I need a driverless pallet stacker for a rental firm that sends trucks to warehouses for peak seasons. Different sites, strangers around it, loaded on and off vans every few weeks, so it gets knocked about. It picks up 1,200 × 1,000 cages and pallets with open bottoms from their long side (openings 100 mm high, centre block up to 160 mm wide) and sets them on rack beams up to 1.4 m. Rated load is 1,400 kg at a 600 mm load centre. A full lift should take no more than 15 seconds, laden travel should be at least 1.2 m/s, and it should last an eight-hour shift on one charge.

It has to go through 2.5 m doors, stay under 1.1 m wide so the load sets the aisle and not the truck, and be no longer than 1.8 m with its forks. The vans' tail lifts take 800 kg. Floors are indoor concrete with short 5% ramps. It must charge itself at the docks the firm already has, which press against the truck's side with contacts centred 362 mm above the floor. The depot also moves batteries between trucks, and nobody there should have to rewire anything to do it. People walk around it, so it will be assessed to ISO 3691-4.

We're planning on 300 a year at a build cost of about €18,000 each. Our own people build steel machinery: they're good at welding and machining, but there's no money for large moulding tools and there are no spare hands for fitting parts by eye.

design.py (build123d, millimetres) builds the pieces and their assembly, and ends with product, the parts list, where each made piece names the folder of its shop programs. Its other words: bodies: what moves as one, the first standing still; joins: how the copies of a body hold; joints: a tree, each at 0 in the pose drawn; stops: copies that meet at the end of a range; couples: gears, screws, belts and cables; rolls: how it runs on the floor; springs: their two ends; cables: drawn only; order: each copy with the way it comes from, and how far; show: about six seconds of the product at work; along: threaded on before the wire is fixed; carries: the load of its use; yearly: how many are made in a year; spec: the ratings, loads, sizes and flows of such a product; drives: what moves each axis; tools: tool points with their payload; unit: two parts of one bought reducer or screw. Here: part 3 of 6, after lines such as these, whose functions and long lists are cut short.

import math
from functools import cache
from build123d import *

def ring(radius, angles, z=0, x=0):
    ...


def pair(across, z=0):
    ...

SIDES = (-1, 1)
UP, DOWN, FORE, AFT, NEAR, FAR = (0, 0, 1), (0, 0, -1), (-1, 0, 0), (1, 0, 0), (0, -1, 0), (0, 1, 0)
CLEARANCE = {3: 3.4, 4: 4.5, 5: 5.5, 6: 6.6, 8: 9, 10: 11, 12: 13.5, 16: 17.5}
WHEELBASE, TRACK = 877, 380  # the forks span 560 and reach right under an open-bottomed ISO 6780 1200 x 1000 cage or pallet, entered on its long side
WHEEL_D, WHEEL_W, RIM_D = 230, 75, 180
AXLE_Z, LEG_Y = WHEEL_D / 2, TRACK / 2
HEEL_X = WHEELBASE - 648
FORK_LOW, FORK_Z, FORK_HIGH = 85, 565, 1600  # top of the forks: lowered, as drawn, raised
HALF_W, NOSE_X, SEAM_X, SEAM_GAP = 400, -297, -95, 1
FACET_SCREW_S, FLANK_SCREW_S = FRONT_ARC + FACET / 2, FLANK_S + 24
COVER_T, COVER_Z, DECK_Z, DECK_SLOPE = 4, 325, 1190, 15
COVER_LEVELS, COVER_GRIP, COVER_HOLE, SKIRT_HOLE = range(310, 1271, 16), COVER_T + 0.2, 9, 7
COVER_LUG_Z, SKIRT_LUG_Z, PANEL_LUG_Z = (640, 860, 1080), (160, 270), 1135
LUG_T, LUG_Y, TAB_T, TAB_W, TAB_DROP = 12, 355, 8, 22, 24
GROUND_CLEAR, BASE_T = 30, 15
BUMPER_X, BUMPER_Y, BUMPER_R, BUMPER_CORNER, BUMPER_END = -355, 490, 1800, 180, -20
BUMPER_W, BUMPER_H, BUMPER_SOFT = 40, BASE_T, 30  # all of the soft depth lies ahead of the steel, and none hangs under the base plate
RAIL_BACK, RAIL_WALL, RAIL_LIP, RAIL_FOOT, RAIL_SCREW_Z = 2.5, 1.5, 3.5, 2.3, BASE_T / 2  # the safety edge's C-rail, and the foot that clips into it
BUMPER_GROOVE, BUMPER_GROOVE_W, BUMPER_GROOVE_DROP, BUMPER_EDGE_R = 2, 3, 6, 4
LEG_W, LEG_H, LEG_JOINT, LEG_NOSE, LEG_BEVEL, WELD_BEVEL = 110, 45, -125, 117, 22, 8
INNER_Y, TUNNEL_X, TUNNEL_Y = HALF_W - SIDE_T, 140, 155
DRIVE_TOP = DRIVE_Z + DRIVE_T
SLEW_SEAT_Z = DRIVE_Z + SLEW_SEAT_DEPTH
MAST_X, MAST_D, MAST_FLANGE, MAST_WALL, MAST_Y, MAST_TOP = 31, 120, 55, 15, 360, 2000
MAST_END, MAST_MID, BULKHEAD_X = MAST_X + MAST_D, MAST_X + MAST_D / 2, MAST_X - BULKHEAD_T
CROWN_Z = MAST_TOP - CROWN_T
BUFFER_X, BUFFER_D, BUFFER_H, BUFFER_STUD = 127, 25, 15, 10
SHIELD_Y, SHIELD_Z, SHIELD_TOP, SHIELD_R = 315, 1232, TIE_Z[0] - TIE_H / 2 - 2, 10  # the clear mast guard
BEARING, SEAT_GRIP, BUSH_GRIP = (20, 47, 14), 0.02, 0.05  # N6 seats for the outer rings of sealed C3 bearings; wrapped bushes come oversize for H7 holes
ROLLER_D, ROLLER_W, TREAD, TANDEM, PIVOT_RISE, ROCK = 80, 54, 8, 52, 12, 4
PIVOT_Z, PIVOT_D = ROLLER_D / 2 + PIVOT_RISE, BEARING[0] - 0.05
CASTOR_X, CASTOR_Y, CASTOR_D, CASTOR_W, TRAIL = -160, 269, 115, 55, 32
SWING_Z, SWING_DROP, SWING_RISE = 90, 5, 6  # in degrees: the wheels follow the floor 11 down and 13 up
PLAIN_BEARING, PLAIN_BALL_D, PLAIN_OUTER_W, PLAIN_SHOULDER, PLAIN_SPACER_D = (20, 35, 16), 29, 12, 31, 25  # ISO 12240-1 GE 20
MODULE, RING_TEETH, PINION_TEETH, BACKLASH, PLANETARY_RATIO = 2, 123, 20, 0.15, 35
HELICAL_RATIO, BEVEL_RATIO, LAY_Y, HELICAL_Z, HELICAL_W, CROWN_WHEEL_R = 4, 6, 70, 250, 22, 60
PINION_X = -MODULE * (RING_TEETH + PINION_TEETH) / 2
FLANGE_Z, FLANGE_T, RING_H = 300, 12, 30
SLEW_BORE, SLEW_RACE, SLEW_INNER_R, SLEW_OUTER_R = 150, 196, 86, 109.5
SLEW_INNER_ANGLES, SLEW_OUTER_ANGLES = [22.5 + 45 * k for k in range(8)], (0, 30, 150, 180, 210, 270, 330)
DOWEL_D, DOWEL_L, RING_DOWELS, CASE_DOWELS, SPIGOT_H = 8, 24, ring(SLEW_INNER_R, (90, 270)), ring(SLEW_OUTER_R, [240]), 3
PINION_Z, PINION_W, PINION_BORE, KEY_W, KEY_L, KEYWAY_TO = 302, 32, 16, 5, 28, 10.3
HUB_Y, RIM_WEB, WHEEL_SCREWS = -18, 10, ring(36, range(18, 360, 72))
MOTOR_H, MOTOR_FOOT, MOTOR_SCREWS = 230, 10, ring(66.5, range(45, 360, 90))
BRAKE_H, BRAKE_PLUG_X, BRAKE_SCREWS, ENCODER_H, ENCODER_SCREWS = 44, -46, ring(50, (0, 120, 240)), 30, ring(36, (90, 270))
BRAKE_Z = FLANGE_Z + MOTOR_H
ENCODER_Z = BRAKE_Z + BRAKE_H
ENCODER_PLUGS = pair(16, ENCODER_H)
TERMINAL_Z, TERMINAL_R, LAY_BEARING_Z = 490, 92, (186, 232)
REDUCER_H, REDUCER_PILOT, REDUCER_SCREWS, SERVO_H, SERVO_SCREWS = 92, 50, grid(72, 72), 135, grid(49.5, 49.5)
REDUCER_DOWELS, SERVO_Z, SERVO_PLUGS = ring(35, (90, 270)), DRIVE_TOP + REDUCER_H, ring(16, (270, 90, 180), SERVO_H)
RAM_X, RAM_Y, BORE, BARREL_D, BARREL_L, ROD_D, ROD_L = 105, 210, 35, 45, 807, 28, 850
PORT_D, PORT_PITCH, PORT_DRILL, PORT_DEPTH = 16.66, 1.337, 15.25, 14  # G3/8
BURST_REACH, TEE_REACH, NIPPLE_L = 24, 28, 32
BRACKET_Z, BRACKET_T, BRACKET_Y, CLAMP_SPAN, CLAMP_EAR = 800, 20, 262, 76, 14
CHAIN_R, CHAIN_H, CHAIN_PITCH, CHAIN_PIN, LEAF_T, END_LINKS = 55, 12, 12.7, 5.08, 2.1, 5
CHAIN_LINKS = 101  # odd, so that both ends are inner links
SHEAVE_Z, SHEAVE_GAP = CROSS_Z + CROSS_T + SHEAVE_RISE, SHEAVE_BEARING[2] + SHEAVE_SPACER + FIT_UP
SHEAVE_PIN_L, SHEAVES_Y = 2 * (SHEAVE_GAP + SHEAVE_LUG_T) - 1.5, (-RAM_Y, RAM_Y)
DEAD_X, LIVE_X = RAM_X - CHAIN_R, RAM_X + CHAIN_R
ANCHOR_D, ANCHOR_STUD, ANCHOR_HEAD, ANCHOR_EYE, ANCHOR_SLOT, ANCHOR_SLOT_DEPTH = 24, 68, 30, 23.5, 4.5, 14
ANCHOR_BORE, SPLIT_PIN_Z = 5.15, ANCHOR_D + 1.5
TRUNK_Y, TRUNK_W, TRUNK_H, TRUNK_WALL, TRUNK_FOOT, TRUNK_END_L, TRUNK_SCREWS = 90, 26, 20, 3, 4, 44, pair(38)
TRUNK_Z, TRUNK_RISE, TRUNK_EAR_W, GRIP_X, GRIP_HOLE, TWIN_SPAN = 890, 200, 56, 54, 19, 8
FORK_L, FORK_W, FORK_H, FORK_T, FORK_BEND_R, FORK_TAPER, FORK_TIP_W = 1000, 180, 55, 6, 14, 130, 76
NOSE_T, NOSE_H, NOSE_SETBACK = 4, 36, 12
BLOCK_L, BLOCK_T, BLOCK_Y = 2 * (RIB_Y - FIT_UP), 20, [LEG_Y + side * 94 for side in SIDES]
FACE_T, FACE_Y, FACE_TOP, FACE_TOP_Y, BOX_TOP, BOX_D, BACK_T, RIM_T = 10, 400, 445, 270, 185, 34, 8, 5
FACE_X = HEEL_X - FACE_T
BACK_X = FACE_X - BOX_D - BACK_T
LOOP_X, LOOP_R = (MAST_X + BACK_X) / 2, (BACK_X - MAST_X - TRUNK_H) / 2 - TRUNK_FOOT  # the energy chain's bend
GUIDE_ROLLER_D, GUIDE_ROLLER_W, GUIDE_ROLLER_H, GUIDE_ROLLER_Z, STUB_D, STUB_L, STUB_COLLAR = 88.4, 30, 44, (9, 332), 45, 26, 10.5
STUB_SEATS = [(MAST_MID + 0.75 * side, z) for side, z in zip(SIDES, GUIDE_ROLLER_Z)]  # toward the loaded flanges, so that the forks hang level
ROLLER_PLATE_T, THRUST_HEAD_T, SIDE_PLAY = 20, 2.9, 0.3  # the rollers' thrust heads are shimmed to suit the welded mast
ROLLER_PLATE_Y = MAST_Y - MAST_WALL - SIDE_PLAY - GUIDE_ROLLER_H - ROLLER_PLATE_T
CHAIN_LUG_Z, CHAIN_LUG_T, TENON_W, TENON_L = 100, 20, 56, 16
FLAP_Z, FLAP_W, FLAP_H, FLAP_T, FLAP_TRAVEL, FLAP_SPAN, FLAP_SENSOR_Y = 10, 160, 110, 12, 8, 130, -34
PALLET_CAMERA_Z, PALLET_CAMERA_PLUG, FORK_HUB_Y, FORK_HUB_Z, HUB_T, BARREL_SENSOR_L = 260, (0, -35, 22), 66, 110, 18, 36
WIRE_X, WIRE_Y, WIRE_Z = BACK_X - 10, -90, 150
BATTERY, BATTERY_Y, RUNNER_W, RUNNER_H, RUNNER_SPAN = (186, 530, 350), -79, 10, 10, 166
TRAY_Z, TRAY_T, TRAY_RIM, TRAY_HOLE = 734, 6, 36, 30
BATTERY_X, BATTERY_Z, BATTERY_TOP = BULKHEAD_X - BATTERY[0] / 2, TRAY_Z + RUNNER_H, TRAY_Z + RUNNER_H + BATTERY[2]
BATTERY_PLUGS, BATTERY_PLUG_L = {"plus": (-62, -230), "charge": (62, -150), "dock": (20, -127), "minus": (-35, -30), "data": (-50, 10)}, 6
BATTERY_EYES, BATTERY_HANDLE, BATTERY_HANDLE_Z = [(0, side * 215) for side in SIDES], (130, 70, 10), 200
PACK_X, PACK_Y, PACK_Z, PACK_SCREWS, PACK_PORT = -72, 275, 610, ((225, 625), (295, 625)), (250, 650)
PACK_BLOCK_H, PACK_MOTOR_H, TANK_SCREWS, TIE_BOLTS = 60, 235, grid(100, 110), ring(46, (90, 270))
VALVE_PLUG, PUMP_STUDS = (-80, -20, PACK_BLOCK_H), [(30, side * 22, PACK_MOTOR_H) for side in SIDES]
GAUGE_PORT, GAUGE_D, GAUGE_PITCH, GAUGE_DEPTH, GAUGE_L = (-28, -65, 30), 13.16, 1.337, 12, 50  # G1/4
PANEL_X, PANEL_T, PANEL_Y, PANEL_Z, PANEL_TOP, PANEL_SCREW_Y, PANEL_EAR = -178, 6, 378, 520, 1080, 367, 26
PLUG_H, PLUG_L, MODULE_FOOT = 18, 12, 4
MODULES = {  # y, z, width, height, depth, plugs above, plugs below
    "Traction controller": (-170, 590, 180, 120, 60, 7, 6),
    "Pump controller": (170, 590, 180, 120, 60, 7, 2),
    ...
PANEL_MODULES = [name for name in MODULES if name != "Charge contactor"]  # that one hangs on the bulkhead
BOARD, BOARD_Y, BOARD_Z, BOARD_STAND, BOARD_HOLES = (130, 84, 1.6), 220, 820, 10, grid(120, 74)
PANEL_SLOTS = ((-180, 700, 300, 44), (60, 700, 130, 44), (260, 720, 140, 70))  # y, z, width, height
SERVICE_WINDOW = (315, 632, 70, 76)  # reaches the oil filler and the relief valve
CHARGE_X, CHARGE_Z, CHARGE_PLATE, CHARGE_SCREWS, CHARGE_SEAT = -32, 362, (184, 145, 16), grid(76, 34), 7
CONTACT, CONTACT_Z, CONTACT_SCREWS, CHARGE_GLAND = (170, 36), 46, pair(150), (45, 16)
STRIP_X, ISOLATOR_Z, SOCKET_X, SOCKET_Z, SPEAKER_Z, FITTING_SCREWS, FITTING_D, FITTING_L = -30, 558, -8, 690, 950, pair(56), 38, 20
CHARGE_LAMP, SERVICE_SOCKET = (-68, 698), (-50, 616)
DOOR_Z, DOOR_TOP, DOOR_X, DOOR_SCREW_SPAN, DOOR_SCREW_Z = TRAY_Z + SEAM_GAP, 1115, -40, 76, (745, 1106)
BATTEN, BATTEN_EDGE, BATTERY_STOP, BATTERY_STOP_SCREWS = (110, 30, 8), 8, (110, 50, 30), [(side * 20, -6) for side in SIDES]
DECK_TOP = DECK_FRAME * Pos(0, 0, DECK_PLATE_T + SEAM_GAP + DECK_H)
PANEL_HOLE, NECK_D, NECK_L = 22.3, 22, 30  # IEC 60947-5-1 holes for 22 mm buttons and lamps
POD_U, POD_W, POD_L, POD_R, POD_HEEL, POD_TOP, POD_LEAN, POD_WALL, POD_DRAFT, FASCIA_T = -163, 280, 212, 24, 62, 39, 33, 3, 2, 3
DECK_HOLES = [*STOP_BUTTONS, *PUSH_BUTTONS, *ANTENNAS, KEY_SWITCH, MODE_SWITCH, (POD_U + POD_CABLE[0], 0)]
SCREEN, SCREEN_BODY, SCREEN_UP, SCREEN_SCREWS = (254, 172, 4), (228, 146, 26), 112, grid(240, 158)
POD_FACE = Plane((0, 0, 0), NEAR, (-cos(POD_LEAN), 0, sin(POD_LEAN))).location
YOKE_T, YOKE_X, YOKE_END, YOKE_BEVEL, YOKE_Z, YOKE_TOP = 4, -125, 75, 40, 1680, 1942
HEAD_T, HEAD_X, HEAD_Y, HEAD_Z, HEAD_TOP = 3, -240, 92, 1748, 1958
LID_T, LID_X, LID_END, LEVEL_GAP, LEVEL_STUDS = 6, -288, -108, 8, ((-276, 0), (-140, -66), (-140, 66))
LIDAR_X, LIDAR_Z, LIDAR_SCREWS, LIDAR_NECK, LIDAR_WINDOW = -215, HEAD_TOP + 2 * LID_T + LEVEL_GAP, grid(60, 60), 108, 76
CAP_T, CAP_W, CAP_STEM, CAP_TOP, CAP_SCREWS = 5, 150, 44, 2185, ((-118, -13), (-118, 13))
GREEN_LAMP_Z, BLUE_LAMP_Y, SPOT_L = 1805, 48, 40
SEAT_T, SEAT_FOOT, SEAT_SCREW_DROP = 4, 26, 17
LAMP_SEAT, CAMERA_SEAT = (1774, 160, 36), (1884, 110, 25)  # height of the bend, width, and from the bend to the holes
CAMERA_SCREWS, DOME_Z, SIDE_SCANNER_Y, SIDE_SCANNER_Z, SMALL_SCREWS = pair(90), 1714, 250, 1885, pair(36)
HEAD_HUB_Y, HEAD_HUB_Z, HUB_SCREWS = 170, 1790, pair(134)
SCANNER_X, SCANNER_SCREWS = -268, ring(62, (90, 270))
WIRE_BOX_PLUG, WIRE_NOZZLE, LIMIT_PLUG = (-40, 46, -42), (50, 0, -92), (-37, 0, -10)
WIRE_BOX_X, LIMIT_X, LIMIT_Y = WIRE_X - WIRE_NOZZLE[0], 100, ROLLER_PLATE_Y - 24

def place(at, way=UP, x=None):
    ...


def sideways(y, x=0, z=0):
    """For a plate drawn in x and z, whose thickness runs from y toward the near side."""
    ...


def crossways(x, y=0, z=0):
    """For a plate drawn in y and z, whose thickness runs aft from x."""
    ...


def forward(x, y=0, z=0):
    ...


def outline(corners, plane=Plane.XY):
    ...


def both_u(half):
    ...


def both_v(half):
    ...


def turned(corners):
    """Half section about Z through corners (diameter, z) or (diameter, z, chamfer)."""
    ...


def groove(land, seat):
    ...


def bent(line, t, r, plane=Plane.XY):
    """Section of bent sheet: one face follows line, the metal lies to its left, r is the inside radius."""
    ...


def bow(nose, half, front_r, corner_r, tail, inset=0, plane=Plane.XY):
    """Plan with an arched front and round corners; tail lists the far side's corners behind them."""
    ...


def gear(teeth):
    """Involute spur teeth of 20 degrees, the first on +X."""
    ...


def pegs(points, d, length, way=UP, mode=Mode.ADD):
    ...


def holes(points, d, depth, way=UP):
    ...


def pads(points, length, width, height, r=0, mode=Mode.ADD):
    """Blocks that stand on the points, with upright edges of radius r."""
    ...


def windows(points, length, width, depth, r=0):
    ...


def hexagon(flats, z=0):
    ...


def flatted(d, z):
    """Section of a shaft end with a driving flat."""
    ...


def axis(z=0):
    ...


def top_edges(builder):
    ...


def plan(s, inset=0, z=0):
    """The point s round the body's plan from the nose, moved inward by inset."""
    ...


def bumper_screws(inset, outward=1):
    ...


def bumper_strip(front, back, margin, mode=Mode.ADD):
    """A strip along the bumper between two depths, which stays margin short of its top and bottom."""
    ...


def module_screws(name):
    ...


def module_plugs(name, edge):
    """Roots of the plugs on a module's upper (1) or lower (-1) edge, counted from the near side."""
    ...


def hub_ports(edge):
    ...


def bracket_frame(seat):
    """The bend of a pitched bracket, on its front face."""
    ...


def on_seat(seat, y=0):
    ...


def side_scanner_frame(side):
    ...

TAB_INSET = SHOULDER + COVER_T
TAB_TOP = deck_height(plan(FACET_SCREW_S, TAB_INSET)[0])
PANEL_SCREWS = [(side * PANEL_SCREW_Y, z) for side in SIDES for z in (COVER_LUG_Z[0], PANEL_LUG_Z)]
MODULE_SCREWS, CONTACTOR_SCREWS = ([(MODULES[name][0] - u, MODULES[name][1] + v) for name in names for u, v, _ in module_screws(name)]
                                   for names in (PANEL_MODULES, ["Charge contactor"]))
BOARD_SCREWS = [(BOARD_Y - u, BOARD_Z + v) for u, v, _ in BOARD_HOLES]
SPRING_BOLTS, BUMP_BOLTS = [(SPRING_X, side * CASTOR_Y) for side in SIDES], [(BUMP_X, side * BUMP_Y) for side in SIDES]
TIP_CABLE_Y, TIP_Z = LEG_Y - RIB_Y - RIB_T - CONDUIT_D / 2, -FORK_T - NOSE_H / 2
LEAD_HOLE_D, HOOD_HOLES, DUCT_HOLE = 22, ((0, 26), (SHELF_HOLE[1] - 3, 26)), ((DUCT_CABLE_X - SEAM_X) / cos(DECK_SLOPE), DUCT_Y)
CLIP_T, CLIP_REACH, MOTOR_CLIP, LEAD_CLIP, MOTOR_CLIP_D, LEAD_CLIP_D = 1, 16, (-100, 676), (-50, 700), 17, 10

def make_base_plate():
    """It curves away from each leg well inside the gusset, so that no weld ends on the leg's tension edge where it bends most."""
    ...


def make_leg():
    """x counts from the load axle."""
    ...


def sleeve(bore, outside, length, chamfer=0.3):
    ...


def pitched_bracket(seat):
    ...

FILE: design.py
def make_lamp_bracket():
    with BuildPart() as bracket:
        pitched_bracket(LAMP_SEAT)
        holes([on_seat(LAMP_SEAT, side * BLUE_LAMP_Y) * Pos(0, 0, -SEAT_T) for side in SIDES], PANEL_HOLE, SEAT_T)
    return bracket.part


def make_camera_bracket():
    with BuildPart() as bracket:
        pitched_bracket(CAMERA_SEAT)
        holes([on_seat(CAMERA_SEAT, y) * Pos(0, 0, -SEAT_T) for y, _, _ in CAMERA_SCREWS], CLEARANCE[4], SEAT_T)
        holes([on_seat(CAMERA_SEAT) * Pos(0, 0, -SEAT_T)], 15, SEAT_T)
    return bracket.part


def lid_outline():
    return outline(both_v([(LID_X, 30, 15), (HEAD_X - 8, HEAD_Y + 4, 15), (LID_END, HEAD_Y + 4, 10)]))


def make_head_lid():
    with BuildPart() as lid:
        extrude(lid_outline(), LID_T)
        holes(LEVEL_STUDS, 6, LID_T)
        holes([(LIDAR_X, 0)], LEAD_HOLE_D, LID_T)
    return lid.part


def make_levelling_plate():
    with BuildPart() as plate:
        extrude(lid_outline(), LID_T)
        holes(LEVEL_STUDS, CLEARANCE[6], LID_T)
        holes([(LIDAR_X, 0)], 24, LID_T)
        holes([(LIDAR_X + x, y) for x, y, _ in LIDAR_SCREWS], CLEARANCE[5], LID_T)
        holes(CAP_SCREWS, 4, LID_T)
    return plate.part


def make_lidar_cap():
    """x counts from the lidar's axis."""
    height, half = CAP_TOP - LIDAR_Z - CAP_T, CAP_W / 2
    with BuildPart() as cap:
        extrude(bent([(0, height), (half, height), (half, 0), (LID_END - LIDAR_X, 0)], CAP_T, 8, Plane.XZ), CAP_STEM / 2, both=True)
        pads([(-10, 0, height)], CAP_W, CAP_W, CAP_T, 15)
        holes([(x - LIDAR_X, y) for x, y in CAP_SCREWS], CLEARANCE[4], CAP_T)
    return cap.part


def make_electrical_plate():
    with BuildPart() as plate:
        top = PANEL_LUG_Z + PANEL_Y - PANEL_SCREW_Y
        ear = [(PANEL_Y - PANEL_EAR, PANEL_TOP, 10), (PANEL_Y - PANEL_EAR, top, 10), (PANEL_Y, top, 10)]  # reaches over the door
        extrude(outline(both_u([*ear, (PANEL_Y, PANEL_Z, 10), (55, PANEL_Z, 10), (55, SERVO_Z + SERVO_H + 60, 15)])), PANEL_T)
        holes(PANEL_SCREWS, CLEARANCE[6], PANEL_T)
        holes(MODULE_SCREWS, 4, PANEL_T)
        holes(BOARD_SCREWS, 3, PANEL_T)
        for y, z, width, height in (*PANEL_SLOTS, SERVICE_WINDOW):
            windows([(y, z)], width, height, PANEL_T, 12)
    return plate.part


def make_io_board():
    with BuildPart() as board:
        pads(axis(), *BOARD)
        holes(BOARD_HOLES, 3.2, BOARD[2])
    return board.part


# ---------------------------------------------------------------- bought: drive unit and steering gear

def make_gear_case():
    lay = [(0, LAY_Y, z) for z in (160, *LAY_BEARING_Z, HELICAL_Z - 10, HELICAL_Z - 2)]
    with BuildPart() as case:
        with BuildPart(mode=Mode.PRIVATE) as lower:
            revolve(turned([(0, -6), (84, -6, 3), (84, 40), (148, 40, 3), (148, 96, 8), (80, 96), (66, 112, 3), (0, 112)]), Axis.Z)
        with BuildPart(mode=Mode.PRIVATE) as sump:
            revolve(turned([(0, -6), (62, -6), (62, 21), (54, 21), (54, 46), (132, 46), (132, 88), (47, 88), (47, 105), (40, 105), (40, 107), (0, 107)]), Axis.Z)
        with Locations(place((0, 0, AXLE_Z), FAR)):
            add(lower.part)
        pegs(lay[:1], 56, 85)
        pegs(lay[3:4], 128, FLANGE_Z - HELICAL_Z - 2)
        pegs(axis(HELICAL_Z - 10), 110, FLANGE_Z - HELICAL_Z)
        pegs(axis(FLANGE_Z - FLANGE_T), 236, FLANGE_T)
        spigot = SLEW_RACE + 1 - 0.06  # centres it in the gear ring
        revolve(turned([(spigot - 16, FLANGE_Z), (spigot, FLANGE_Z), (spigot, FLANGE_Z + SPIGOT_H, 0.8), (spigot - 16, FLANGE_Z + SPIGOT_H)]), Axis.Z)
        with Locations(place((0, 0, AXLE_Z), FAR)):
            add(sump.part, mode=Mode.SUBTRACT)
        holes(lay[:1], 34, 90)
        holes(lay[1:3], 40, 12)
        holes(lay[4:], 117, HELICAL_W + 4)
        holes(axis(HELICAL_Z - 2), 40, FLANGE_Z - HELICAL_Z + 2)
        holes(ring(SLEW_OUTER_R, SLEW_OUTER_ANGLES, FLANGE_Z), CLEARANCE[8], FLANGE_T, DOWN)
        holes([(x, y, FLANGE_Z) for x, y, _ in CASE_DOWELS], DOWEL_D + 0.02, FLANGE_T, DOWN)
        holes([(x, y, FLANGE_Z) for x, y, _ in MOTOR_SCREWS], 6, FLANGE_T, DOWN)
    return case.part


def make_wheel_shaft():
    """With its hub flange and the crown wheel, drawn as its pitch cone."""
    crown = [(2 * r, LAY_Y - r / BEVEL_RATIO - 0.3) for r in (CROWN_WHEEL_R, CROWN_WHEEL_R - 20)]
    with BuildPart() as shaft:
        revolve(turned([(0, HUB_Y - 8), (39.9, HUB_Y - 8, 1), (39.9, HUB_Y), (96, HUB_Y), (96, -7), (40, -7), (40, 3), (35, 3), (35, 48),
                        (2 * CROWN_WHEEL_R, 48), *crown, (crown[1][0], 56), (32, 56), (32, 90), (25, 90), (25, 105), (0, 105)]), Axis.Z)
        holes([(x, y, HUB_Y) for x, y, _ in WHEEL_SCREWS], 10, 11)
    return shaft.part


def make_lay_shaft():
    """With the bevel pinion and the helical wheel, drawn at their pitch sizes."""
    pinion = [(2 * r / BEVEL_RATIO, AXLE_Z + r) for r in (CROWN_WHEEL_R - 20, CROWN_WHEEL_R)]
    wheel = 2 * LAY_Y * HELICAL_RATIO / (HELICAL_RATIO + 1) - 0.4
    with BuildPart() as shaft:
        revolve(turned([(0, pinion[0][1]), *pinion, (17, pinion[1][1] + 2), (17, HELICAL_Z), (wheel, HELICAL_Z, 1), (wheel, HELICAL_Z + HELICAL_W, 1),
                        (0, HELICAL_Z + HELICAL_W)]), Axis.Z)
    return shaft.part


def make_input_pinion():
    with BuildPart() as pinion:
        pegs(axis(), 2 * LAY_Y / (HELICAL_RATIO + 1), HELICAL_W)
        extrude(flatted(14.99, 0), HELICAL_W, mode=Mode.SUBTRACT)
    return pinion.part


def make_drive_rim():
    half = WHEEL_W / 2
    with BuildPart() as rim:
        revolve(turned([(40, HUB_Y - RIM_WEB), (RIM_D - 24, HUB_Y - RIM_WEB), (RIM_D - 18, -half), (RIM_D, -half), (RIM_D, half), (RIM_D - 16, half),
                        (RIM_D - 22, HUB_Y, 4), (40, HUB_Y, 1)]), Axis.Z)
        holes([(x, y, HUB_Y) for x, y, _ in WHEEL_SCREWS], CLEARANCE[10], RIM_WEB, DOWN)
    return rim.part


def make_drive_tyre():
    with BuildPart() as tyre:
        revolve(outline(both_v([(WHEEL_D / 2, WHEEL_W / 2, 8), (RIM_D / 2, WHEEL_W / 2)]), Plane.XZ), Axis.Z)
    return tyre.part

def make_motor_housing():
    with BuildPart() as housing:
        revolve(turned([(24, -4), (39.9, -4, 0.5), (39.9, 0), (146, 0), (146, MOTOR_FOOT), (120, MOTOR_FOOT), (120, MOTOR_H, 2), (24, MOTOR_H), (24, MOTOR_H - 4),
                        (47, MOTOR_H - 4), (47, MOTOR_H - 18), (112, MOTOR_H - 18), (112, 18), (47, 18), (47, 4), (24, 4)]), Axis.Z)
        pads([Rot(0, 0, quarter + a) * Pos(64, 0, 65) for quarter in range(0, 360, 90) for a in (-30, -15, 0, 15, 30)], 12, 4, 100)
        pads([(31 - TERMINAL_R, 0, TERMINAL_Z - FLANGE_Z - 20)], 10, 50, 40)
        holes([(26 - TERMINAL_R, y, TERMINAL_Z - FLANGE_Z) for y, _, _ in SMALL_SCREWS], 4, 10, AFT)
        holes(MOTOR_SCREWS, CLEARANCE[6], MOTOR_FOOT)
        holes([(x, y, MOTOR_H) for x, y, _ in BRAKE_SCREWS], 6, 14, DOWN)
    return housing.part


def make_motor_stator():
    with BuildPart() as stator:
        revolve(turned(both_v([(112, 65), (104, 65), (104, 90, 6), (74, 90, 6), (74, 65), (68, 65)])), Axis.Z)
    return stator.part


def make_motor_rotor():
    with BuildPart() as rotor:
        pegs(axis(MOTOR_H / 2 - 65), 67, 130)
        pegs(axis(HELICAL_Z + HELICAL_W - FLANGE_Z), 20, BRAKE_Z + 6 - HELICAL_Z - HELICAL_W)
        extrude(flatted(15, HELICAL_Z - FLANGE_Z), ENCODER_Z + 22 - HELICAL_Z)
    return rotor.part


def make_terminal_box():
    with BuildPart() as box:
        pads([(13 - TERMINAL_R, 0, -22)], 26, 54, 44, 3)
        pegs([(13 - TERMINAL_R, 0, 22)], 20, PLUG_L)
        holes([(-TERMINAL_R, y, 0) for y, _, _ in SMALL_SCREWS], CLEARANCE[4], 26, AFT)
    return box.part


def make_brake_body():
    with BuildPart() as brake:
        revolve(turned([(24, 0), (116, 0, 1), (116, BRAKE_H, 2), (24, BRAKE_H), (24, 14.2), (88, 14.2), (88, 5.8), (24, 5.8)]), Axis.Z)
        holes(BRAKE_SCREWS, CLEARANCE[6], BRAKE_H)
        holes([(x, y, BRAKE_H) for x, y, _ in ENCODER_SCREWS], 4, 10, DOWN)
        pegs([(BRAKE_PLUG_X, 0, BRAKE_H)], 10, PLUG_L)
    return brake.part


def make_driven_disc(d, bore, length):
    with BuildPart() as disc:
        pegs(axis(), d, length)
        extrude(flatted(bore, 0), length, mode=Mode.SUBTRACT)
    return disc.part


def make_drive_encoder():
    with BuildPart() as encoder:
        pads(axis(), 14, 84, MODULE_FOOT, 5)
        revolve(turned([(0, 0), (58, 0), (58, ENCODER_H, 2), (0, ENCODER_H)]), Axis.Z)
        pegs(ENCODER_PLUGS, 10, PLUG_L)
        holes(axis(), 17, 25)
        holes(axis(9.8), 46, 8.4)
        holes(ENCODER_SCREWS, CLEARANCE[4], MODULE_FOOT)
    return encoder.part


def make_slewing_gear_ring():
    with BuildPart() as outer:
        extrude(gear(RING_TEETH), RING_H)
        revolve(turned([(0, 0), (SLEW_RACE + 1, 0), (SLEW_RACE + 1, 12.4), (SLEW_RACE + 8.2, 16), (SLEW_RACE + 1, 19.6), (SLEW_RACE + 1, RING_H), (0, RING_H)]),
                Axis.Z, mode=Mode.SUBTRACT)
        holes(ring(SLEW_OUTER_R, SLEW_OUTER_ANGLES), 8, 18)
        holes(CASE_DOWELS, DOWEL_D - SEAT_GRIP, DOWEL_L / 2)
        holes([(0, SLEW_OUTER_R, RING_H)], 10, 16, DOWN)
    return outer.part


def make_slewing_inner_ring():
    top = SLEW_SEAT_Z - FLANGE_Z
    with BuildPart() as inner:
        revolve(turned([(SLEW_BORE, 4, 1), (SLEW_RACE, 4), (SLEW_RACE, 12), (SLEW_RACE + 8, 16), (SLEW_RACE, 20), (SLEW_RACE, top, 1), (SLEW_BORE, top, 1)]), Axis.Z)
        holes(ring(SLEW_INNER_R, SLEW_INNER_ANGLES, top), 10, 24, DOWN)
        holes([(x, y, top) for x, y, _ in RING_DOWELS], DOWEL_D - SEAT_GRIP, DOWEL_L / 2, DOWN)
    return inner.part


def make_steering_gearbox():
    with BuildPart() as case:
        pads(axis(), 88, 88, 10, 8)
        pegs(axis(-8), REDUCER_PILOT - 0.04, 8)
        pegs(axis(), 80, REDUCER_H - 16)
        pads(axis(REDUCER_H - 16), 62, 62, 16, 5)
        holes(axis(-8), 22.1, 30)
        holes(axis(20), 66, 48)
        holes(axis(68), 30, REDUCER_H - 68)
        holes(REDUCER_SCREWS, CLEARANCE[6], 10)
        holes(REDUCER_DOWELS, DOWEL_D - SEAT_GRIP, DOWEL_L / 2)
        holes([(x, y, REDUCER_H) for x, y, _ in SERVO_SCREWS], 4, 12, DOWN)
    return case.part


def key_outline():
    return outline(both_v([(KEY_W / 2, KEY_L / 2, 2.4), (-KEY_W / 2, KEY_L / 2, 2.4)]), Plane.YZ.offset(PINION_BORE / 2 - 3))


def make_steering_shaft():
    """The gearbox's planet carrier and output; z counts from the middle of the pinion."""
    half, carrier = PINION_W / 2, DRIVE_TOP + 20.1 - PINION_Z - PINION_W / 2
    with BuildPart() as shaft:
        revolve(turned([(0, 1 - half), (PINION_BORE - 0.02, 1 - half, 0.5), (PINION_BORE - 0.02, half), (22, half), (22, carrier), (62, carrier), (62, carrier + 46),
                        (17, carrier + 46), (17, carrier + 20), (0, carrier + 20)]), Axis.Z)
        extrude(key_outline(), KEY_W, mode=Mode.SUBTRACT)
        holes(axis(1 - half), 6, 17)
    return shaft.part


def make_key():
    with BuildPart() as key:
        extrude(key_outline(), KEY_W)
    return key.part


def make_servo_stator():
    with BuildPart() as servo:
        pads(axis(), 60, 60, 8, 4)
        extrude(outline(both_v([(30, 30, -17), (-30, 30, -17)])), SERVO_H - 30)
        pegs(axis(SERVO_H - 30), 56, 30)  # absolute encoder
        pegs(axis(-3), 29.96, 3)
        pegs(SERVO_PLUGS, 14, PLUG_L)
        holes(axis(-3), 12.1, SERVO_H - 12)
        holes(axis(19.9), 31, 70.2)
        holes(SERVO_SCREWS, CLEARANCE[4], 8)
    return servo.part


def make_servo_rotor():
    with BuildPart() as rotor:
        pegs(axis(20), 30, 70)
        pegs(axis(-10), 12, SERVO_H - 10)
        extrude(flatted(10, -36), 26)
    return rotor.part


# ---------------------------------------------------------------- bought: lift

def make_guide_roller_stub():
    """Weld-in stub of a combined roller, which stands out behind its plate for a second fillet; z counts from its shoulder."""
    race, top = STUB_COLLAR - 0.1, STUB_COLLAR + GUIDE_ROLLER_W - THRUST_HEAD_T
    with BuildPart() as stub:
        revolve(turned([(0, -STUB_L), (STUB_D - 0.03, -STUB_L, 1), (STUB_D - 0.03, 0), (59, 0), (59, race), (53, race), (53, top, 0.5), (0, top)]), Axis.Z)
    return stub.part


def make_thrust_head():
    # The combined roller's cover, without its two screws and its shims
    top = STUB_COLLAR + GUIDE_ROLLER_W
    with BuildPart() as head:
        revolve(turned([(0, top - THRUST_HEAD_T), (59, top - THRUST_HEAD_T), (59, top), (26, top), (20, GUIDE_ROLLER_H), (0, GUIDE_ROLLER_H)]), Axis.Z)
    return head.part


def make_guide_roller():
    top = STUB_COLLAR + GUIDE_ROLLER_W
    with BuildPart() as roller:
        revolve(turned([(53.1, STUB_COLLAR), (GUIDE_ROLLER_D, STUB_COLLAR, 1.5), (GUIDE_ROLLER_D, top, 1.5), (60, top), (60, top - 3), (53.1, top - 3)]), Axis.Z)
    return roller.part


def make_energy_chain_end():
    """End bracket with the first link; the chain runs along y."""
    with BuildPart() as end:
        pads(axis(), TRUNK_W + 24, TRUNK_END_L / 2, TRUNK_FOOT, 4)
        pads(axis(), TRUNK_W, TRUNK_END_L, TRUNK_FOOT + TRUNK_H)
        windows(axis(TRUNK_FOOT + TRUNK_WALL), TRUNK_W - 2 * TRUNK_WALL, TRUNK_END_L, TRUNK_H - 2 * TRUNK_WALL)
        windows(axis(TRUNK_FOOT + TRUNK_WALL), TRUNK_W - 2 * TRUNK_WALL, TRUNK_END_L / 2, TRUNK_H)
        holes(TRUNK_SCREWS, CLEARANCE[4], TRUNK_FOOT)
    return end.part


def make_chain_end():
    """The links next to an anchor, laced 4 x 4, which never reach the sheave; z counts from the anchor's pin."""
    with BuildPart() as chain:
        for k in range(END_LINKS):
            for first, leaves in ((3, 2), (-1, 2)) if k % 2 == 0 else ((4, 1), (1, 2), (-3, 1)):
                pads([sideways(first * LEAF_T, 0, (k + 0.5) * CHAIN_PITCH)], CHAIN_H, CHAIN_PITCH + CHAIN_H - 0.5, leaves * LEAF_T, CHAIN_H / 2 - 0.2)
        pegs([(0, -9.5, k * CHAIN_PITCH) for k in range(1, END_LINKS)], CHAIN_PIN, 19, FAR)
        holes([(0, -9.5, 0)], ANCHOR_BORE, 19, FAR)
    return chain.part


def make_anchor_pin():
    with BuildPart() as pin:
        revolve(turned([(0, -2), (8, -2, 0.5), (8, 0), (CHAIN_PIN, 0), (CHAIN_PIN, SPLIT_PIN_Z + 3.5, 0.7), (0, SPLIT_PIN_Z + 3.5)]), Axis.Z)
        holes([(-CHAIN_PIN, 0, SPLIT_PIN_Z)], 1.6, 2 * CHAIN_PIN, AFT)
    return pin.part


def make_split_pin():
    """With its legs spread."""
    with BuildPart() as pin:
        pegs([(-3.2, 0, 0)], 1.5, 6.4, AFT)
        pegs([(-4.3, 0, -0.8)], 3.2, 1.6)
        holes([(-4.3, 0, -0.8)], 1.6, 1.6)
        pads([(3.1, 0, -0.8)], 0.8, 7, 1.6)
    return pin.part


def make_pump_block():
    """Valve block with the gear pump and its suction pipe below it and the lowering valve in front."""
    back = BULKHEAD_X - PACK_X
    with BuildPart() as block:
        pads([((back - 62) / 2, 0)], back + 62, 130, PACK_BLOCK_H, 4)
        pads(axis(-70), 70, 60, 70, 12)
        pegs([(15, 0, -210)], 16, 140)
        pegs([(-62, -20, 30)], 36, 32, FORE)
        pegs([VALVE_PLUG], 12, 15, DOWN)
        pegs([(-62, 20, 30)], 22, 20, FORE)  # relief valve
        holes([GAUGE_PORT], GAUGE_D, GAUGE_DEPTH + 2, FAR)
        holes([(back, y - PACK_Y, z - PACK_Z) for y, z in PACK_SCREWS], 10, 22, FORE)
        holes([(back, PACK_PORT[0] - PACK_Y, PACK_PORT[1] - PACK_Z)], PORT_D, PORT_DEPTH, FORE)
        holes(TANK_SCREWS, CLEARANCE[6], PACK_BLOCK_H)
        holes([(x, y, PACK_BLOCK_H) for x, y, _ in TIE_BOLTS], 6, 18, DOWN)
    return block.part


def make_pressure_sensor():
    with BuildPart() as sensor:
        revolve(turned([*shank(GAUGE_D, GAUGE_DEPTH), (25, 0), (25, GAUGE_L - PLUG_L, 2), (12, GAUGE_L - PLUG_L), (12, GAUGE_L), (0, GAUGE_L)]), Axis.Z)
        extrude(hexagon(27), 10)
    return sensor.part


def make_oil_tank():
    with BuildPart() as tank:
        pads(axis(-230), 176, 150, 230, 25)
        fillet(tank.faces().sort_by(Axis.Z)[0].edges(), 10)
        windows(axis(-225), 170, 144, 222, 22)
        holes(axis(-3), 100, 3)
        pegs(TANK_SCREWS, 14, 20, DOWN)
        holes(TANK_SCREWS, 6, 17, DOWN)
        pegs([(-72, 52, -5)], 20, 26, (-1, 0, 1))  # the filler leans toward the service window
    return tank.part


def make_pump_motor():
    with BuildPart() as motor:
        revolve(turned([(0, 0), (110, 0), (110, 18), (128, 18, 2), (128, 185), (132, 185), (132, PACK_MOTOR_H, 8), (0, PACK_MOTOR_H)]), Axis.Z)
        pegs(PUMP_STUDS, 14, PLUG_L)
        holes(TIE_BOLTS, CLEARANCE[6], PACK_MOTOR_H)
    return motor.part


def make_port_fitting(reach, nipples):
    """Banjo on a G3/8 stem, with hose nipples at reach from the port."""
    with BuildPart() as fitting:
        pegs(axis(-12), PORT_D, 12)
        pegs(axis(), 26, reach + 10)
        extrude(hexagon(22, reach + 10), 6)
        for way in nipples:
            pegs(axis(reach), 17, NIPPLE_L, way)
        holes(axis(-12), 8, reach + 17)
        for way in nipples:
            holes(axis(reach), 7, NIPPLE_L, way)
    return fitting.part


def make_breather():
    with BuildPart() as breather:
        revolve(turned([*shank(5, 5), (7, 0), (6, 9, 1), (0, 9)]), Axis.Z)
        extrude(hexagon(8), 4)
    return breather.part


def make_buffer():
    with BuildPart() as buffer:
        revolve(turned([(0, -BUFFER_STUD), (8, -BUFFER_STUD), (8, 0), (BUFFER_D, 0), (BUFFER_D, BUFFER_H, 2), (0, BUFFER_H)]), Axis.Z)
    return buffer.part


def make_wire_encoder():
    """Hangs under the mast's crown."""
    with BuildPart() as box:
        pads([(12, 0, -80)], 90, 56, 80, 8)
        pegs([(5, 28, -42)], 58, 36, FAR)
        pegs([WIRE_BOX_PLUG], 12, 20, AFT)
        pegs([WIRE_NOZZLE], 12, 12)
        holes(SMALL_SCREWS, 4, 10, DOWN)
    return box.part


def make_wire_eye():
    with BuildPart() as eye:
        pegs(axis(-8), 6, 8)
        pegs(axis(), 12, BACK_X - WIRE_X + 6)
        holes([(0, -6, BACK_X - WIRE_X)], 4, 12, FAR)
    return eye.part


def make_limit_switch():
    """Sees the roller plate half way between the rated height and the stop."""
    with BuildPart() as switch:
        pads(axis(-16), 50, 30, 16, 3)
        pegs([(0, 15, -10)], 11, 4, FAR)
        pegs([LIMIT_PLUG], 10, PLUG_L, AFT)
        holes(SMALL_SCREWS, 4, 10, DOWN)
    return switch.part


# ---------------------------------------------------------------- bought: supply, controls and sensors

def make_battery():
    with BuildPart() as battery:
        pads(axis(), *BATTERY, 6)
        fillet(top_edges(battery), 4)
        pegs(list(BATTERY_PLUGS.values()), 22, BATTERY_PLUG_L, DOWN)
        holes([(x, y, BATTERY[2]) for x, y in BATTERY_EYES], 10, 18, DOWN)  # for DIN 580 lifting eyes
        end, (width, height, bar) = [sideways(-BATTERY[1] / 2, 0, BATTERY_HANDLE_Z)], BATTERY_HANDLE
        pads(end, width, height, bar, 2 * bar)  # the pull handle, folded flat
        windows(end, width - 2 * bar, height - 2 * bar, bar, bar)
    return battery.part


def make_battery_runner():
    with BuildPart() as runner:
        extrude(outline(both_u([(BATTERY[1] / 2 - TRAY_T, 0), (BATTERY[1] / 2 - TRAY_T, -RUNNER_H, -4)]), Plane.YZ), RUNNER_W / 2, both=True)
    return runner.part


def make_module(name):
    """A cased unit on the electrical plate: foot, body, cooling ribs on the large ones, and keyed plugs."""
    _, _, width, height, depth, *_ = MODULES[name]
    with BuildPart() as unit:
        pads(axis(), width, height, depth, 4)
        chamfer(top_edges(unit), 2)
        pads(axis(), width + 24, height, MODULE_FOOT, 4)
        if width > 150:
            windows([(x, 0, depth - 10) for x in range(-72, 73, 12)], 7, height, 10)
        for edge, way in ((1, FAR), (-1, NEAR)):
            if module_plugs(name, edge):
                pegs(module_plugs(name, edge), 14, PLUG_L, way)
        holes(module_screws(name), CLEARANCE[4], MODULE_FOOT)
    return unit.part


def make_sensor_hub():
    with BuildPart() as hub:
        pads(axis(), 146, 30, MODULE_FOOT, 5)
        pads(axis(), 120, 50, HUB_T, 5)
        for edge, way in ((1, FAR), (-1, NEAR)):
            pegs(hub_ports(edge), 13, PLUG_L, way)
        holes(HUB_SCREWS, CLEARANCE[4], MODULE_FOOT)
    return hub.part


def make_bumper():
    top = Plane.XY.offset(BASE_T)
    with BuildPart() as bumper:
        extrude(bow(BUMPER_X, BUMPER_Y, BUMPER_R, BUMPER_CORNER, [(BUMPER_END, BUMPER_Y)], 0, top), -BUMPER_H)
        fillet([e for e in bumper.edges().filter_by(Plane.XY) if e.center().X < BUMPER_END - 1], BUMPER_EDGE_R)
        waist = top.offset(-BUMPER_GROOVE_DROP)
        for inset, mode in ((-1, Mode.SUBTRACT), (BUMPER_GROOVE, Mode.ADD)):  # a groove parts its two ribs
            extrude(bow(BUMPER_X, BUMPER_Y, BUMPER_R, BUMPER_CORNER, [(BUMPER_END, BUMPER_Y - inset)], inset, waist), -BUMPER_GROOVE_W, mode=mode)
        extrude(bow(BUMPER_X, BUMPER_Y, BUMPER_R, BUMPER_CORNER, [(0, BUMPER_Y - BUMPER_SOFT)], BUMPER_SOFT, top), -BUMPER_H, mode=Mode.SUBTRACT)
        neck = BUMPER_SOFT + RAIL_WALL
        bumper_strip(BUMPER_SOFT, neck, RAIL_LIP)  # a T-foot holds it, so that nothing pierces the switching chamber
        bumper_strip(neck, neck + RAIL_FOOT, RAIL_WALL + 0.5)
    return bumper.part


def make_bumper_rail():
    with BuildPart() as rail:
        bumper_strip(BUMPER_SOFT, BUMPER_W, 0)
        bumper_strip(BUMPER_SOFT + RAIL_WALL, BUMPER_W - RAIL_BACK, RAIL_WALL, Mode.SUBTRACT)
        bumper_strip(BUMPER_SOFT - 1, BUMPER_W - RAIL_BACK, RAIL_LIP, Mode.SUBTRACT)
        holes(bumper_screws(BUMPER_W + 1), CLEARANCE[4], RAIL_BACK + 2)
    return rail.part


def make_floor_scanner():
    with BuildPart() as scanner:
        pads(axis(), 30, 140, 6, 6)
        pads(axis(), 100, 102, 46, 22)
        revolve(turned([(0, 46), (70, 46), (88, 74), (92, 74), (92, 82, 2), (0, 82)]), Axis.Z)
        pegs([(50, 0, 26)], 14, PLUG_L, AFT)
        holes(SCANNER_SCREWS, CLEARANCE[5], 6)
    return scanner.part


def rear_fixing(screws, size=4):
    """Tapped holes and a plug in the face that a sensor stands on."""
    holes(screws, size, 10)
    pegs(axis(), 12, PLUG_L, DOWN)


def make_side_scanner():
    with BuildPart() as scanner:
        pads(axis(), 60, 40, 62, 5)
        with BuildPart(mode=Mode.PRIVATE) as optics:
            revolve(turned([(0, 0), (54, 0), (46, 30), (50, 30), (50, 38, 3), (0, 38)]), Axis.Z)
        with Locations(place((0, 20, 33), FAR)):
            add(optics.part)
        rear_fixing(SMALL_SCREWS)
    return scanner.part


def make_depth_camera():
    with BuildPart() as camera:
        pads([(0, 12)], 116, 56, 48, 10)
        chamfer(top_edges(camera), 3)
        windows([(0, 12, 46)], 96, 34, 2, 10)
        holes([(x, 12, 43) for x in (-32, 0, 32)], 16, 3)
        rear_fixing(CAMERA_SCREWS)
    return camera.part


def make_pallet_camera():
    with BuildPart() as camera:
        pads(axis(), 104, 30, MODULE_FOOT, 5)
        pads(axis(), 78, 46, 34, 6)
        pads(axis(-7), 66, 30, 7, 7)
        holes(pair(36, -7), 16, 2)
        pegs([PALLET_CAMERA_PLUG], 12, PLUG_L, FAR)
        holes(CAMERA_SCREWS, CLEARANCE[4], MODULE_FOOT)
    return camera.part


def make_dome_camera():
    with BuildPart() as camera:
        revolve(outline([(0, 0), (31, 0), (31, 66, 20), (9, 66), (9, 63), (0, 63)], Plane.XZ), Axis.Z)
        rear_fixing(SMALL_SCREWS)
    return camera.part


def make_lidar():
    with BuildPart() as lidar:
        pads(axis(), 100, 100, 72, 14)
        chamfer(top_edges(lidar), 5)
        revolve(turned([(0, 72), (86, 72), (78, LIDAR_NECK), (0, LIDAR_NECK)]), Axis.Z)
        rear_fixing(LIDAR_SCREWS, 5)
    return lidar.part


def make_lidar_window():
    with BuildPart() as window:
        pegs(axis(), 74, LIDAR_WINDOW)
        fillet(top_edges(window), 6)
    return window.part


def panel_device(head):
    """Half section of a device for a 22 mm panel hole: its threaded neck, then the corners (radius, z) of its head."""
    return outline([(0, -NECK_L), (NECK_D / 2, -NECK_L, -1), (NECK_D / 2, 0), *head, (0, head[-1][1])], Plane.XZ)


def make_stop_button():
    with BuildPart() as button:
        revolve(panel_device([(15, 0), (15, 12, -1), (9, 12), (9, 19), (20, 19), (20, 33, 8)]), Axis.Z)
    return button.part


def make_push_button():
    with BuildPart() as button:
        revolve(panel_device([(15, 0), (15, 8, -2), (11, 8), (11, 11, 1.5)]), Axis.Z)
    return button.part


def make_charge_lamp():
    with BuildPart() as lamp:
        revolve(panel_device([(15, 0), (15, 4, -1), (12, 4), (12, 12, 6)]), Axis.Z)
    return lamp.part


def make_service_socket():
    with BuildPart() as socket:
        revolve(panel_device([(15, 0), (15, 6, -1)]), Axis.Z)
        revolve(sleeve(8, 14, 6, 0), Axis.Z, mode=Mode.SUBTRACT)
    return socket.part


def make_rotary_switch():
    with BuildPart() as switch:
        revolve(panel_device([(15, 0), (15, 20, -2)]), Axis.Z)
        pads([sideways(3, 0, 32)], 26, 30, 6, 6)
    return switch.part


def make_antenna():
    with BuildPart() as antenna:
        revolve(panel_device([(20, 0), (20, 12, 3), (16, 18), (14, 78, 10)]), Axis.Z)
    return antenna.part


def make_green_lamp():
    with BuildPart() as lamp:
        revolve(panel_device([(27, 0), (27, 6, -1), (24, 6), (24, 26, 18)]), Axis.Z)
    return lamp.part


def make_spot_lamp():
    with BuildPart() as lamp:
        ribs = [corner for z in (10, 18) for corner in ((39, z), (33, z), (33, z + 4), (39, z + 4))]
        revolve(panel_device([(30, 0), (39, 6), *ribs, (39, 26), (43, 28), (43, SPOT_L, -1)]), Axis.Z)
    return lamp.part


def make_spot_lens():
    with BuildPart() as lens:
        pegs(axis(), 78, 12)
        fillet(top_edges(lens), 10)
    return lens.part


def make_screen_bezel():
    with BuildPart() as bezel:
        pads(axis(), *SCREEN, 8)
        pads(axis(-SCREEN_BODY[2]), *SCREEN_BODY, 3)
        windows(axis(SCREEN[2] - 2), 220, 138, 2)
        holes(SCREEN_SCREWS, 3.2, SCREEN[2])
    return bezel.part


def make_screen_glass():
    with BuildPart() as glass:
        pads(axis(SCREEN[2] - 2), 218, 136, 2)
    return glass.part


def make_charge_plate():
    with BuildPart() as plate:
        pads(axis(), *CHARGE_PLATE, 5)
        chamfer(top_edges(plate), 2)
        windows([(0, side * CONTACT_Z, CHARGE_PLATE[2] - 3) for side in SIDES], *CONTACT, 3, 3)
        pegs([(0, CHARGE_GLAND[0])], FITTING_D, CHARGE_GLAND[1], DOWN)
        holes([(x, side * CONTACT_Z, 2) for x, _, _ in CONTACT_SCREWS for side in SIDES], 4, CHARGE_PLATE[2])
        holes(CHARGE_SCREWS, CLEARANCE[5], CHARGE_PLATE[2])
        holes([(x, y, CHARGE_SEAT) for x, y, _ in CHARGE_SCREWS], 10, CHARGE_PLATE[2])
    return plate.part


def make_charge_contact():
    with BuildPart() as contact:
        pads(axis(), *CONTACT, 5, 3)
        chamfer(top_edges(contact), 1.5)
        holes(CONTACT_SCREWS, CLEARANCE[4], 5)
        holes([(x, y, 2.5) for x, y, _ in CONTACT_SCREWS], 8.5, 3)
    return contact.part


def strip_fitting():
    """Flange and rear body that the isolator, socket and speaker have in common."""
    pads(axis(), 72, 66, MODULE_FOOT, 8)
    pegs(axis(), FITTING_D, FITTING_L, DOWN)
    holes(FITTING_SCREWS, CLEARANCE[4], MODULE_FOOT)


def make_isolator():
    with BuildPart() as isolator:
        strip_fitting()
        pegs(axis(), 44, 14)
        pads(axis(14), 12, 44, 14, 5)
    return isolator.part


def make_charge_socket():
    with BuildPart() as socket:
        strip_fitting()
        pads(axis(), 42, 54, 18, 6)
        windows(axis(6), 34, 46, 12, 3)
        pegs([(0, side * 11, 6) for side in SIDES], 9, 9)
    return socket.part


def make_speaker():
    with BuildPart() as speaker:
        strip_fitting()
        pegs(axis(), 46, 10)
        windows([(0, y, 7) for y in range(-12, 13, 6)], 30, 3, 3)
    return speaker.part


def make_barrel_sensor():
    """M12 x 1; z counts from its sensing face."""
    with BuildPart() as sensor:
        revolve(turned([(0, -BARREL_SENSOR_L), (9, -BARREL_SENSOR_L), (9, -30), (12, -30), (12, 0, 0.5), (0, 0)]), Axis.Z)
    return sensor.part


# ---------------------------------------------------------------- standard parts

CAP_HEADS = {3: (5.5, 2.5), 4: (7, 3), 5: (8.5, 4), 6: (10, 5), 8: (13, 6), 10: (16, 8), 12: (18, 10)}  # head, key
BUTTON_HEADS = {4: (7.6, 2.5), 5: (9.5, 3), 6: (10.5, 4), 8: (14, 5)}


def shank(size, length):
    return [(0, -length), (size, -length, min(0.6, 0.12 * size)), (size, 0)]


def make_cap_screw(size, length):
    head, key = CAP_HEADS[size]
    with BuildPart() as screw:
        revolve(turned([*shank(size, length), (head, 0), (head, size, size / 10), (0, size)]), Axis.Z)
        extrude(hexagon(key, size), -0.55 * size, mode=Mode.SUBTRACT)
    return screw.part


def make_button_screw(size, length):
    (head, key), height = BUTTON_HEADS[size], 0.55 * size
    with BuildPart() as screw:
        revolve(turned([*shank(size, length), (head, 0), (head, 0.15 * height), (0.9 * head, 0.4 * height), (0.7 * head, 0.75 * height), (0.46 * head, height), (0, height)]), Axis.Z)
        extrude(hexagon(key, height), -0.6 * height, mode=Mode.SUBTRACT)
    return screw.part


def make_set_screw():
    with BuildPart() as screw:
        revolve(turned([*shank(6, 12), (0, 0)]), Axis.Z)
        extrude(hexagon(3), -4.7, mode=Mode.SUBTRACT)
    return screw.part


def make_hex_bolt(size, length):
    with BuildPart() as bolt:
        revolve(turned([*shank(size, length), (0, 0)]), Axis.Z)
        extrude(hexagon(1.5 * size), 0.625 * size)
    return bolt.part


def make_tapping_screw(d, length):
    with BuildPart() as screw:
        revolve(turned([(0, -length), (0.2 * d, -length), (d, 0.8 * d - length), (d, 0), (1.9 * d, 0), (1.9 * d, 0.83 * d, 0.33 * d), (0, 0.83 * d)]), Axis.Z)
        windows([Pos(0, 0, 0.4 * d) * Rot(0, 0, a) for a in (0, 90)], d, 0.2 * d, d)
    return screw.part


def make_shoulder_screw(d, length, size, thread, head, height, key):
    with BuildPart() as screw:
        revolve(turned([*shank(size, length + thread)[:2], (size, -length), (d - 0.03, -length), (d - 0.03, 0), (head, 0), (head, height, 0.5), (0, height)]), Axis.Z)
        extrude(hexagon(key, height), -0.6 * height, mode=Mode.SUBTRACT)
    return screw.part


def make_nut(size, flats, height, collar=0):
    with BuildPart() as nut:
        extrude(hexagon(flats), height)
        revolve(turned([(0, 0), (1.16 * flats, 0, 0.07 * flats), (1.16 * flats, height, 0.07 * flats), (0, height)]), Axis.Z, mode=Mode.INTERSECT)
        if collar:
            revolve(turned([(0, height), (0.94 * flats, height), (0.8 * flats, height + collar), (0, height + collar)]), Axis.Z)
        holes(axis(), size, height + collar)
    return nut.part


def make_flange_nut():
    with BuildPart() as nut:
        add(make_nut(16, 24, 16, 3))
        revolve(turned([(16, 0), (34.5, 0), (34.5, 2.4), (24, 4.5), (16, 4.5)]), Axis.Z)
    return nut.part


def make_panel_screw():
    """Its shoulder seats on the steel, so that the plastic cover isn't crushed."""
    with BuildPart() as screw:
        add(make_button_screw(6, 12))
        revolve(turned([(5, -COVER_GRIP), (8, -COVER_GRIP), (8, 0), (13.6, 0), (13.6, 1, 0.3), (5, 1)]), Axis.Z)
    return screw.part


def make_grommet(bore, hole, grip):
    with BuildPart() as grommet:
        revolve(turned([(bore, -2), (hole + 3, -2, 1), *groove(hole + 3, (hole, 0, grip)), (hole + 3, grip + 2, 1), (bore, grip + 2)]), Axis.Z)
    return grommet.part


def make_twin_grommet(hole, grip):
    with BuildPart() as grommet:
        add(make_grommet(0, hole, grip))
        holes(pair(TWIN_SPAN, -2), 7, grip + 4)
    return grommet.part


def make_edging(width, height):
    with BuildPart() as edging:
        pads(axis(), width, height, PANEL_T, 12)
        pads(axis(-1.5) + axis(PANEL_T), width + 6, height + 6, 1.5, 15)
        windows(axis(-1.5), width - 3, height - 3, PANEL_T + 3, 10.5)
    return edging.part


def make_p_clip(d):
    """Its screw goes through the origin; the cable runs along y."""
    with BuildPart() as clip:
        pads([(CLIP_REACH / 2 - 3, 0)], CLIP_REACH + 6, 12, 2 * CLIP_T)
        extrude(outline([(CLIP_REACH - d / 2 - CLIP_T, 0), *[(CLIP_REACH + u * (d / 2 + CLIP_T), v * (d + 2 * CLIP_T), d / 2) for u, v in ((1, 0), (1, 1), (-1, 1))]], Plane.XZ),
                6, both=True)
        holes([(CLIP_REACH, -6, d / 2 + CLIP_T)], d, 12, FAR)
        holes(axis(), 5.3, 2 * CLIP_T)
    return clip.part


def make_pillar(size, flats, height):
    with BuildPart() as pillar:
        extrude(hexagon(flats), height)
        pegs(axis(), size, 6, DOWN)
        holes(axis(height), size, 2.4 * size, DOWN)
    return pillar.part


def make_ring(bore, outside, width, chamfer=0):
    with BuildPart() as part:
        revolve(sleeve(bore, outside, width, chamfer), Axis.Z)
    return part.part


def make_plain_bearing_ball():
    bore, outside, width = PLAIN_BEARING
    with BuildPart() as ball:
        Sphere(PLAIN_BALL_D / 2)
        Box(outside, outside, width, mode=Mode.INTERSECT)
        holes(axis(-width / 2), bore, width)
    return ball.part


def make_plain_bearing_shell():
    with BuildPart() as shell:
        Cylinder(PLAIN_BEARING[1] / 2, PLAIN_OUTER_W)
        Sphere(PLAIN_BALL_D / 2 + 0.02, mode=Mode.SUBTRACT)
    return shell.part


def make_rod(d, start, end):
    with BuildPart() as rod:
        revolve(turned([(0, start), (d, start, 0.5), (d, end, 0.5), (0, end)]), Axis.Z)
    return rod.part


def make_o_ring(bore, cord):
    with BuildPart() as seal:
        Torus((bore + cord) / 2, cord / 2)
    return seal.part


# ---------------------------------------------------------------- where the units stand

CARRIAGE = Pos(0, 0, FORK_Z)
DRIVE_AXLE = place((0, 0, AXLE_Z), FAR, AFT)
PINION = Pos(PINION_X, 0, 0)
LEGS = [Pos(WHEELBASE, side * LEG_Y, GROUND_CLEAR) for side in SIDES]
ROLLERS = [sideways(side * LEG_Y, WHEELBASE + end * TANDEM, ROLLER_D / 2) for side in SIDES for end in SIDES]
PIVOTS = [sideways(side * LEG_Y, WHEELBASE, PIVOT_Z) for side in SIDES]
CASTORS = [Pos(CASTOR_X, side * CASTOR_Y, 0) for side in SIDES]
CASTOR_AXLES = [at * sideways(0, TRAIL, CASTOR_D / 2) for at in CASTORS]
CASTOR_PIVOTS = [place((0, side * CASTOR_Y, SWING_Z), (0, side, 0), AFT) for side in SIDES]
SPRINGS, BUMP_STOPS = [Pos(*at) for at in SPRING_BOLTS], [Pos(*at) for at in BUMP_BOLTS]
CYLINDERS = [Pos(RAM_X, side * RAM_Y, 0) for side in SIDES]
SHEAVES = [place((RAM_X, y, SHEAVE_Z), NEAR if y > 0 else FAR, AFT) for y in SHEAVES_Y]
IDLER = sideways(TRUNK_Y, LOOP_X, SHEAVE_Z)
STUBS = [CARRIAGE * place((x, side * (ROLLER_PLATE_Y + ROLLER_PLATE_T), z), (0, side, 0), AFT) for side in SIDES for x, z in STUB_SEATS]
DEAD_Z, LIVE_Z = BRACKET_Z + BRACKET_T, FORK_Z + CHAIN_LUG_Z + CHAIN_LUG_T
ANCHOR_FREE = SHEAVE_Z - ANCHOR_EYE - (DEAD_Z + LIVE_Z + CHAIN_LINKS * CHAIN_PITCH - math.pi * CHAIN_R) / 2  # stud left to take up the chain's wear
ANCHORS = [Pos(x, side * RAM_Y, z + ANCHOR_FREE) for x, z in ((DEAD_X, DEAD_Z), (LIVE_X, LIVE_Z)) for side in SIDES]
ANCHOR_PINS = [at * sideways(ANCHOR_D / 2, 0, ANCHOR_EYE) for at in ANCHORS]
HEEL_BLOCKS = [CARRIAGE * Pos(FACE_X - BOX_D / 2, 0, 0) * at for side in SIDES
               for at in (Pos(0, side * LEG_Y, BLOCK_T / 2 - FORK_T), *[sideways(side * y, 0, BLOCK_L / 2 - FORK_H) for y in BLOCK_Y])]

FORK_NOSES = [CARRIAGE * Pos(HEEL_X + FORK_L - NOSE_SETBACK, side * LEG_Y, TIP_Z) for side in SIDES]
FLAP = CARRIAGE * crossways(HEEL_X + FLAP_TRAVEL, 0, FLAP_Z)
PALLET_CAMERA = CARRIAGE * forward(FACE_X, 0, PALLET_CAMERA_Z)
FORK_HUB, HEAD_HUB = CARRIAGE * forward(BACK_X, FORK_HUB_Y, FORK_HUB_Z), crossways(YOKE_X + YOKE_T, HEAD_HUB_Y, HEAD_HUB_Z)
PACK, BATTERY_SEAT = Pos(PACK_X, PACK_Y, PACK_Z), Pos(BATTERY_X, BATTERY_Y, BATTERY_Z)
PANEL = {name: forward(PANEL_X if name in PANEL_MODULES else BULKHEAD_X, y, z) for name, (y, z, *_) in MODULES.items()}
IO_BOARD = forward(PANEL_X - BOARD_STAND, BOARD_Y, BOARD_Z)
CHARGER = sideways(-HALF_W, CHARGE_X, CHARGE_Z)
CONTACTS = [CHARGER * Pos(0, side * CONTACT_Z, CHARGE_PLATE[2] - 3) for side in SIDES]
FITTINGS = [sideways(-HALF_W, STRIP_X, ISOLATOR_Z), sideways(-HALF_W, SOCKET_X, SOCKET_Z), place((STRIP_X, HALF_W, SPEAKER_Z), FAR, FORE)]
STRIP_DEVICES = [sideways(-HALF_W, *at) for at in (CHARGE_LAMP, SERVICE_SOCKET)]
BATTENS = [*[sideways(y, DOOR_X, DOOR_SCREW_Z[1]) for y in (BATTEN[2] - INNER_Y, INNER_Y)], sideways(INNER_Y, DOOR_X, DOOR_SCREW_Z[0]) * Rot(0, 0, 180)]
BATTERY_STOP_SEAT = Pos(DOOR_X, BATTERY_STOP[1] / 2 - INNER_Y, TRAY_Z)
POD = DECK_TOP * Pos(POD_U, 0, 0)
FASCIA = POD * POD_FACE * Pos(0, 0, -FASCIA_T)
DECK_DEVICES = [DECK_TOP * Pos(*p) for p in DECK_HOLES[:-1]]
GREEN_LAMPS = [place((0, side * (MAST_Y + YOKE_T), GREEN_LAMP_Z), (0, side, 0), UP) for side in SIDES]
BLUE_LAMPS = [bracket_frame(LAMP_SEAT) * on_seat(LAMP_SEAT, side * BLUE_LAMP_Y) for side in SIDES]
SIDE_SCANNERS = [side_scanner_frame(side) for side in SIDES]
DEPTH_CAMERA, DOME_CAMERA = bracket_frame(CAMERA_SEAT) * on_seat(CAMERA_SEAT), forward(YOKE_X, 0, DOME_Z)
CROWN_SENSORS = [Pos(WIRE_BOX_X, WIRE_Y, CROWN_Z), Pos(LIMIT_X, LIMIT_Y, CROWN_Z)]
DRIVE_CLIPS = [place((BULKHEAD_X, y, z - CLIP_REACH), FORE, UP) for y, z in (MOTOR_CLIP, LEAD_CLIP)]
TRUNK_ENDS = [crossways(MAST_X, TRUNK_Y, TRUNK_Z), CARRIAGE * forward(BACK_X, TRUNK_Y, TRUNK_RISE)]
SHIELD = crossways(MAST_X - COVER_T, 0, (SHIELD_Z + SHIELD_TOP) / 2)
OVER = Rot(180, 0, 0)


def along(frames, *heights):
    return [at * Pos(0, 0, z) for at in frames for z in heights]


def either_end(frames, z):
    return [at * turn * Pos(0, 0, z) for at in frames for turn in (Pos(), OVER)]


def pattern(frames, points, z):
    return [at * Pos(p[0], p[1], z) for at in frames for p in points]


def tab_frame(side):
    s = side * FACET_SCREW_S
    outward, onward = Vector(plan(s)) - Vector(plan(s, 1)), Vector(plan(s + side)) - Vector(plan(s))
    return place(plan(s, TAB_INSET + TAB_T / 2, TAB_TOP), outward * -side, onward)


def copies(piece, places):
    return [at * piece for at in places]


if __name__ == "__main__":
    assembly = Compound(children=[
        Pos(0, 0, GROUND_CLEAR) * make_base_plate(),  # Base plate-1
        *copies(make_leg(), [LEGS[0] * Pos(0, 0, LEG_H) * OVER, LEGS[1]]),  # Leg
